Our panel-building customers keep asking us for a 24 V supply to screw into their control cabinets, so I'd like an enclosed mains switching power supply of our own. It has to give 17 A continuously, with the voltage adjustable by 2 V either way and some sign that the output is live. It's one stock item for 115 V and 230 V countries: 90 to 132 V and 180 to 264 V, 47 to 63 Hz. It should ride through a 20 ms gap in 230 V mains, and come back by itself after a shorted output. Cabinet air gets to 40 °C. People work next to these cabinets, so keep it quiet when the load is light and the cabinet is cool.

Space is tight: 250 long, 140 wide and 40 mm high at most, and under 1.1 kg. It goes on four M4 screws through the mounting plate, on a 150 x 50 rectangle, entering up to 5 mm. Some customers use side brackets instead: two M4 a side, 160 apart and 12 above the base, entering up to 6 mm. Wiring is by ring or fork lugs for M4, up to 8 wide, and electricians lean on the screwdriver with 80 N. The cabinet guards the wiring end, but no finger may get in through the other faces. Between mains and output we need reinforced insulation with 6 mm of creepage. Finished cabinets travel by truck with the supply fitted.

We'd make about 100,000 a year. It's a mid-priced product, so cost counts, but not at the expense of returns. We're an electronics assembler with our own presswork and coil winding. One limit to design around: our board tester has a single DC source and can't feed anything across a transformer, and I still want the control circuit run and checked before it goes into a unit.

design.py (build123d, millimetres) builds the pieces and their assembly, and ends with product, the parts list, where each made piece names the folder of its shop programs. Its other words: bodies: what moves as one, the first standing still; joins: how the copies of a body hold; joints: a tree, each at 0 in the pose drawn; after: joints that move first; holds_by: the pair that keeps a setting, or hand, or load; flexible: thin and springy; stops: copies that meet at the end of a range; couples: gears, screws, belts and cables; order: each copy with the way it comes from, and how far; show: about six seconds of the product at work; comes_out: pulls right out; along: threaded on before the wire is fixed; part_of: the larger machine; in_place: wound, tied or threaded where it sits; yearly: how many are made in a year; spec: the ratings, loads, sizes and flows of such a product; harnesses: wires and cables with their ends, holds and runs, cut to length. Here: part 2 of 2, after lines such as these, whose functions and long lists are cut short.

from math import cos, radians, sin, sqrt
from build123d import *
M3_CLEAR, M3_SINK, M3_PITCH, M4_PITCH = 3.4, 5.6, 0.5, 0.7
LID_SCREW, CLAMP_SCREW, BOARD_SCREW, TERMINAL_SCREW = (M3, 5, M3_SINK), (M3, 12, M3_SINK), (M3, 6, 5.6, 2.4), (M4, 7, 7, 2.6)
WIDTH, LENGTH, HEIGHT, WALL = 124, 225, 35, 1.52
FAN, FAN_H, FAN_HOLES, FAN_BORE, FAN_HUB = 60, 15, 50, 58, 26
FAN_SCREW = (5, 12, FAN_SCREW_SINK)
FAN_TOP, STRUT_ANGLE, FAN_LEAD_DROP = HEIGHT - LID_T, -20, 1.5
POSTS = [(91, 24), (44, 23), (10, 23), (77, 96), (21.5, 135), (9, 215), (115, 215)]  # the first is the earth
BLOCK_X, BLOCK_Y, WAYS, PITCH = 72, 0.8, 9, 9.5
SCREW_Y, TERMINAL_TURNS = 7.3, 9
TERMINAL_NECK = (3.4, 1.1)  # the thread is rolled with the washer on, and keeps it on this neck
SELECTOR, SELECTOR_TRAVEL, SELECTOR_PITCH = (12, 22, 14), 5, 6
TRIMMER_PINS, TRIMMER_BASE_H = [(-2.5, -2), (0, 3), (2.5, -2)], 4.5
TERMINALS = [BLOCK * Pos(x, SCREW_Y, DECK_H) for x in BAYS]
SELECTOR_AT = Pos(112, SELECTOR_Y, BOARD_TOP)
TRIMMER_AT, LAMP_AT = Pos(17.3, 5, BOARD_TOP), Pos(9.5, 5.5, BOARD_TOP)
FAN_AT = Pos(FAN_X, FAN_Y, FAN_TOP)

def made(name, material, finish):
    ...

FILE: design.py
def bought_screw(name, sizes, pitch, start):
    thread = {"male": True, "d": sizes[0], "pitch": pitch, "from": [0, 0, -start], "to": [0, 0, -sizes[1]]}
    return {"bought": name, "material": "steel", "finish": "nickel", "threads": [thread]}


def copies(name, count):
    return [f"{name}-{i + 1}" for i in range(count)]


def put(names, way=(0, 0, 1), travel=40):
    return {"put": names, "from": list(way), "travel": travel}


def wound(*names):
    return [{"put": [name], "in_place": "wound"} for name in names]


FAN_UNIT = {"bought": "ball-bearing fan 60 x 60 x 15, 24 V 2 W, 0.6 m3/min", "material": "PBT-GF30 V0"}
SELECTOR_UNIT = {"bought": "mains selector slide switch 115 / 230 V, 10 A, with detent", "material": "PA6 V0"}
TRIMMER_UNIT = {"bought": "trimmer potentiometer 1k, 8 mm, with end stops", "material": "PA6 V0"}
TERMINAL_UNIT = "SEMS terminal screw M4 x 7, cross-recess pan head, with captive ribbed square washer"
THERMOSTATS = ["Fan thermostat-1", "Overheat thermostat-1"]
LAYERS = ["Margin tape-1", "Primary winding-1", "Auxiliary winding-1", "Barrier tape-1", "Secondary winding-1", "Outer tape-1"]
DEVICES = copies("Rectifier", 2) + copies("MOSFET", 2)
LEADED = [*DEVICES, *THERMOSTATS, *copies("Bulk capacitor", 2), "LED-1"]
PIN_WINDINGS = 2 * ["Primary winding-1"] + 2 * ["Auxiliary winding-1"] + 4 * ["Secondary winding-1"]
FAN_LEAD = Plane(FAN_AT * Rot(0, 0, STRUT_ANGLE) * Pos(FAN_HUB / 2, 0, -FAN_LEAD_DROP))

product = {
    "name": "Enclosed switching power supply, 24 V 450 W",
    "yearly": 100000,
    "pieces": {
        **made("Chassis", "aluminium 5052-H32", "aluminium"),
        **made("Lid", "galvanised steel DX51D", "zinc steel"),
        **made("Label", "polyester film", "#e4e3e8 plastic"),
        **made("Insulating sheet", "PC V0", "black plastic"),
        **made("Board", "FR4", "#d2c070 plastic"),
        **made("Control card", "FR4", "#2e7d3a plastic"),
        **made("Device cap", "silicone", "grey rubber"),  # ceramic-filled, 1.5 W/mK
        **made("Clamp bar", "steel DC01", "zinc steel"),
        **made("Thermostat spring", "stainless spring steel 301", "stainless steel"),
        **made("Terminal body", "PBT-GF30 V0", "black plastic"),
        **made("Terminal contact", "brass C260", "tin"),
        **made("Coil former", "bakelite", "black plastic"),
        **made("Former pin", "copper ETP", "tin"),
        **made("Margin tape", "insulation winding", "white plastic"),
        **made("Primary winding", "copper winding", "copper"),
        **made("Auxiliary winding", "copper winding", "copper"),
        **made("Barrier tape", "insulation winding", "yellow plastic"),
        **made("Secondary winding", "copper winding", "copper"),
        **made("Outer tape", "insulation winding", "yellow plastic"),
        **made("Core half", "ceramic ferrite MnZn", "dark grey"),
        **made("Output choke core", "powder core iron", "#202020 epoxy"),  # iron-silicon-aluminium, permeability 60
        **made("Output choke winding", "copper winding", "copper"),
        **made("Choke base", "vulcanised fibre", "#5a6a60 plastic"),
        **made("Mains choke core", "ceramic ferrite MnZn", "#2a2a2a epoxy"),
        **made("Mains choke winding", "copper winding", "copper"),
        **made("Capacitor pad", "PC V0", "black plastic"),
        **made("Staking compound", "silicone", "white plastic"),
        "Post": {"bought": "STANDOFF M3x4.5"},
        "Lock washer": {"bought": "DIN137 M3"},
        "Board screw": {"bought": "ISO7045 M3x6"},
        "Lid screw": bought_screw("countersunk cross-recess screw M3 x 5, low head 5.6 x 1.3, locking patch", LID_SCREW, M3_PITCH, 1.3),
        "Clamp screw": bought_screw("countersunk cross-recess screw M3 x 12, low head 5.6 x 1.3, locking patch", CLAMP_SCREW, M3_PITCH, 1.3),
        "Fan screw": bought_screw("countersunk thread-forming fan screw 5 x 12", FAN_SCREW, -1.6, 0.7),
        "Terminal screw": bought_screw(TERMINAL_UNIT, TERMINAL_SCREW, M4_PITCH, TERMINAL_NECK[1]),
        "Terminal washer": {"bought": TERMINAL_UNIT, "material": "steel", "finish": "nickel"},
        "Primary sleeve": {"bought": "PTFE sleeving, bore 1.2, wall 0.4", "material": "PTFE", "finish": "white plastic", "flexible": True},
        "Secondary sleeve": {"bought": "PTFE sleeving, bore 2.2, wall 0.4", "material": "PTFE", "finish": "white plastic", "flexible": True},
        "Fan frame": {**FAN_UNIT, "finish": "black plastic", "grams": 30},
        "Fan sticker": {**FAN_UNIT, "finish": "#d8dce2 plastic", "grams": 0.1},
        "Fan impeller": {**FAN_UNIT, "finish": "black plastic", "grams": 15},
        "Rectifier": {"bought": "dual Schottky rectifier 200 V 2 x 30 A, 175 C, TO-247", "finish": "black plastic", "grams": 6},
        "MOSFET": {"bought": "power MOSFET 500 V 20 A, TO-247", "finish": "black plastic", "grams": 6},
        "Fan thermostat": {"bought": "bimetal thermostat, closes at 45 C, TO-220 with insulated tab", "finish": "black plastic", "grams": 2},
        "Overheat thermostat": {"bought": "bimetal thermostat, closes at 95 C, TO-220 with insulated tab", "finish": "black plastic", "grams": 2},
        "Card header": {"bought": "right-angle pin header 1 x 7, pitch 2.54", "finish": "black plastic", "grams": 0.5},
        "Bulk capacitor": {"bought": "electrolytic capacitor 1000 uF 200 V 105 C, 22 x 50", "finish": "black plastic", "grams": 28},
        "Selector body": {**SELECTOR_UNIT, "finish": "black plastic", "grams": 5},
        "Selector slider": {**SELECTOR_UNIT, "finish": "red plastic", "grams": 0.5},
        "Trimmer base": {**TRIMMER_UNIT, "finish": "tin", "grams": 0.4},
        "Trimmer rotor": {**TRIMMER_UNIT, "finish": "white plastic", "grams": 0.2},
        "LED": {"bought": "green LED lamp, 3 mm, 20 mA", "finish": "#22b562 plastic", "grams": 0.2},
    },
    "bodies": {
        "case": ["Chassis-1"], "impeller": ["Fan impeller-1"], "slider": ["Selector slider-1"], "rotor": ["Trimmer rotor-1"],
        **{f"washer {n}": [name] for n, name in enumerate(copies("Terminal washer", WAYS), 1)},
        **{f"screw {n}": [name] for n, name in enumerate(copies("Terminal screw", WAYS), 1)},
    },
    "joins": [
        *[[name, "Chassis-1", "press"] for name in copies("Post", len(POSTS))],
        ["Insulating sheet-1", "Chassis-1", "glue"], ["Capacitor pad-1", "Board-1", "glue"],  # adhesive backs
        *[["Card header-1", name, "solder"] for name in ("Control card-1", "Board-1")],
        ["Label-1", "Lid-1", "glue"],
        *[[*pair, "press"] for pair in zip(copies("Device cap", 4), DEVICES)],
        *[[name, "Terminal body-1", "press"] for name in copies("Terminal contact", WAYS)],
        *[[name, "Coil former-1", "press"] for name in copies("Former pin", 8)],
        *[[name, winding, "solder"] for name, winding in zip(copies("Former pin", 8), PIN_WINDINGS)],
        *[[outer, inner, "glue"] for outer, inner in zip(LAYERS, ["Coil former-1", *LAYERS])],  # varnish
        ["Core half-1", "Core half-2", "glue"], ["Core half-1", "Coil former-1", "glue"],
        ["Output choke winding-1", "Output choke core-1", "glue"], ["Output choke winding-1", "Choke base-1", "glue"],
        *[[name, "Board-1", "glue"] for name in ["Coil former-1", "Choke base-1", *copies("Mains choke winding", 2)]],  # staked
        *[["Staking compound-1", name, "glue"] for name in ["Board-1", *copies("Bulk capacitor", 2)]],
        *[[name, "Mains choke core-1", "glue"] for name in copies("Mains choke winding", 2)],
        *[[name, "Board-1", "solder"] for name in [
            *LEADED, *copies("Terminal contact", WAYS), *copies("Former pin", 8), *copies("Mains choke winding", 2),
            "Output choke winding-1", "Selector body-1", "Trimmer base-1"]],
    ],
    "joints": [
        {"name": "fan", "type": "hinge", "on": "case", "moves": "impeller", "at": FAN_AT.position, "axis": [0, 0, 1]},
        {"name": "selector", "type": "slide", "on": "case", "moves": "slider", "axis": [0, -1, 0],
         "at": SELECTOR_AT.position + (SELECTOR[0] / 2, 0, SELECTOR[2] / 2), "range": [0, SELECTOR_TRAVEL],
         "holds_by": ["Selector body-1", "Selector slider-1"]},
        {"name": "trim", "type": "hinge", "on": "case", "moves": "rotor", "at": TRIMMER_AT.position + (0, 0, TRIMMER_BASE_H),
         "axis": [0, 0, 1], "range": [-105, 105], "holds_by": ["Trimmer base-1", "Trimmer rotor-1"]},
        *[{"name": f"terminal {n}", "type": "screw", "on": "case", "moves": f"screw {n}", "at": place.position,
           "axis": [0, 0, 1], "pitch": M4_PITCH, "range": [0, TERMINAL_TURNS * 360], "comes_out": True} for n, place in enumerate(TERMINALS, 1)],
        *[{"name": f"washer {n}", "type": "slide", "on": "case", "moves": f"washer {n}", "at": place.position,
           "axis": [0, 0, 1], "range": [0, TERMINAL_TURNS * M4_PITCH], "comes_out": True} for n, place in enumerate(TERMINALS, 1)],
    ],
    # Each washer hangs on the end of its screw's thread and rises with it, while the barriers keep it from turning
    "couples": [{"follows": f"washer {n}", "drive": f"terminal {n}", "ratio": M4_PITCH / 360,
                 "between": [f"Terminal washer-{n}", f"Terminal screw-{n}"]} for n in range(1, WAYS + 1)],
    "stops": [
        *[{"joint": "selector", "at": at, "between": ["Selector slider-1", "Selector body-1"]} for at in (0, SELECTOR_TRAVEL)],
        # A screw run home presses its washer on the contact
        *[{"joint": f"washer {n}", "at": 0, "between": [f"Terminal washer-{n}", f"Terminal contact-{n}"]} for n in range(1, WAYS + 1)],
    ],
    "harnesses": [{
        "name": "Fan lead", "after": "Clamp screw-2",
        "ends": {"fan": {"on": "Fan frame-1", "by": "lead", "at": FAN_LEAD.origin, "out": FAN_LEAD.x_dir, "row": FAN_LEAD.y_dir, "pitch": 1},
                 "board": {"board": "Board-1", "ref": "J2"}},
        "holds": {"rim": {"by": "glue", "on": "Fan frame-1", "at": FAN_LEAD.origin + 17.5 * FAN_LEAD.x_dir, "along": FAN_LEAD.x_dir}},
        "runs": [["fan", 17.6, "rim"],  # sleeved from here on, where it passes over the mains side
                 {"via": ["rim", 110, [69, 155, 31], [63, 135, 29], [64, 110, 30], [68, 97, 30], "board"], "cover": "sleeve"}],
        "wires": [["FAN", "board.1", "fan.1", "AWG26 red", 0.1], ["RETURN", "board.2", "fan.2", "AWG26 black", 0.1]],
    }],
    "order": [
        {"group": "transformer", "steps": [
            {"put": ["Coil former-1"]}, put(copies("Former pin", 8)),
            *wound(*LAYERS[:2]), {"put": copies("Primary sleeve", 2), "in_place": "threaded"},
            *wound(*LAYERS[2:5]), {"put": copies("Secondary sleeve", 2), "in_place": "threaded"}, *wound(LAYERS[5]),
            put(["Core half-1"], (0, 1, 0)), put(["Core half-2"], (0, -1, 0))]},
        {"group": "output choke", "steps": [
            {"put": ["Output choke core-1"]}, *wound("Output choke winding-1"), put(["Choke base-1"], (0, 0, -1))]},
        {"group": "mains choke", "steps": [{"put": ["Mains choke core-1"]}, *wound(*copies("Mains choke winding", 2))]},
        {"group": "terminal block", "steps": [
            {"put": ["Terminal body-1"]}, put(copies("Terminal contact", WAYS)),
            put(copies("Terminal screw", WAYS) + copies("Terminal washer", WAYS))]},
        {"group": "control card", "steps": [{"put": ["Control card-1"]}, put(["Card header-1"], (1, 0, 0))]},
        {"group": "rectifier clamp", "steps": [{"put": ["Clamp bar-1"]}, put(["Thermostat spring-1"], (-1, 0, 0))]},
        {"group": "filled board", "steps": [
            {"put": ["Board-1"]}, put(["Trimmer base-1", "Trimmer rotor-1"]), put(["Selector body-1", "Selector slider-1"]),
            put(["Capacitor pad-1"]), put(LEADED),
            *[put([name]) for name in ("@control card", "@transformer", "@output choke", "@mains choke", "@terminal block")],
            {"put": ["Staking compound-1"], "in_place": "poured"}, put(copies("Device cap", 4))]},
        {"group": "lid", "steps": [
            {"put": ["Lid-1"]}, put(["Fan frame-1", "Fan sticker-1", "Fan impeller-1"], (0, 0, -1)), put(copies("Fan screw", 2))]},
        {"put": ["Chassis-1"]},
        put(copies("Post", len(POSTS)), (0, 0, -1)),
        put(["Insulating sheet-1"]),
        {"put": ["@filled board"], "path": [[0.4, -1, 0], [0, 0, 40]]},  # lowered clear of both bosses, then slid up to them
        put(copies("Lock washer", len(POSTS))), put(copies("Board screw", len(POSTS))),
        put(["@rectifier clamp"]), put(["Clamp screw-1"], (-1, 0, 0)),
        put(["Clamp bar-2"]), put(["Clamp screw-2"], (0, 1, 0)),
        put(["@lid"]),
        put(["Lid screw-1", "Lid screw-2"], (-1, 0, 0)), put(["Lid screw-3", "Lid screw-4"], (1, 0, 0)),
        put(["Label-1"]),
    ],
    "show": [
        {"move": {"terminal 1": 1440, "terminal 9": 1440, "selector": SELECTOR_TRAVEL}, "seconds": 1.2},
        {"move": {"terminal 1": 0, "terminal 9": 0, "selector": 0}, "seconds": 1},
        {"light": True, "seconds": 0.5},
        {"move": {"trim": 100}, "seconds": 0.8},
        {"move": {"fan": -2880}, "seconds": 3, "steady": True},
    ],
    "part_of": "control cabinet",
    "spec": {
        "size": [WIDTH, LENGTH, HEIGHT], "volts": 230, "amps": 6, "hz": 50, "watts": 450, "watts_lost": 60, "ka": 1.5,
        "bil_kv": 2.5, "cooling": "forced air", "ip": 0, "grams": 900,  # the terminals are open; the cabinet guards them
        "mates": [["Core half-1", "ETD core 39"], ["Coil former-1", "ETD bobbin 39"], ["Chassis-1", "M4"]],
    },
}
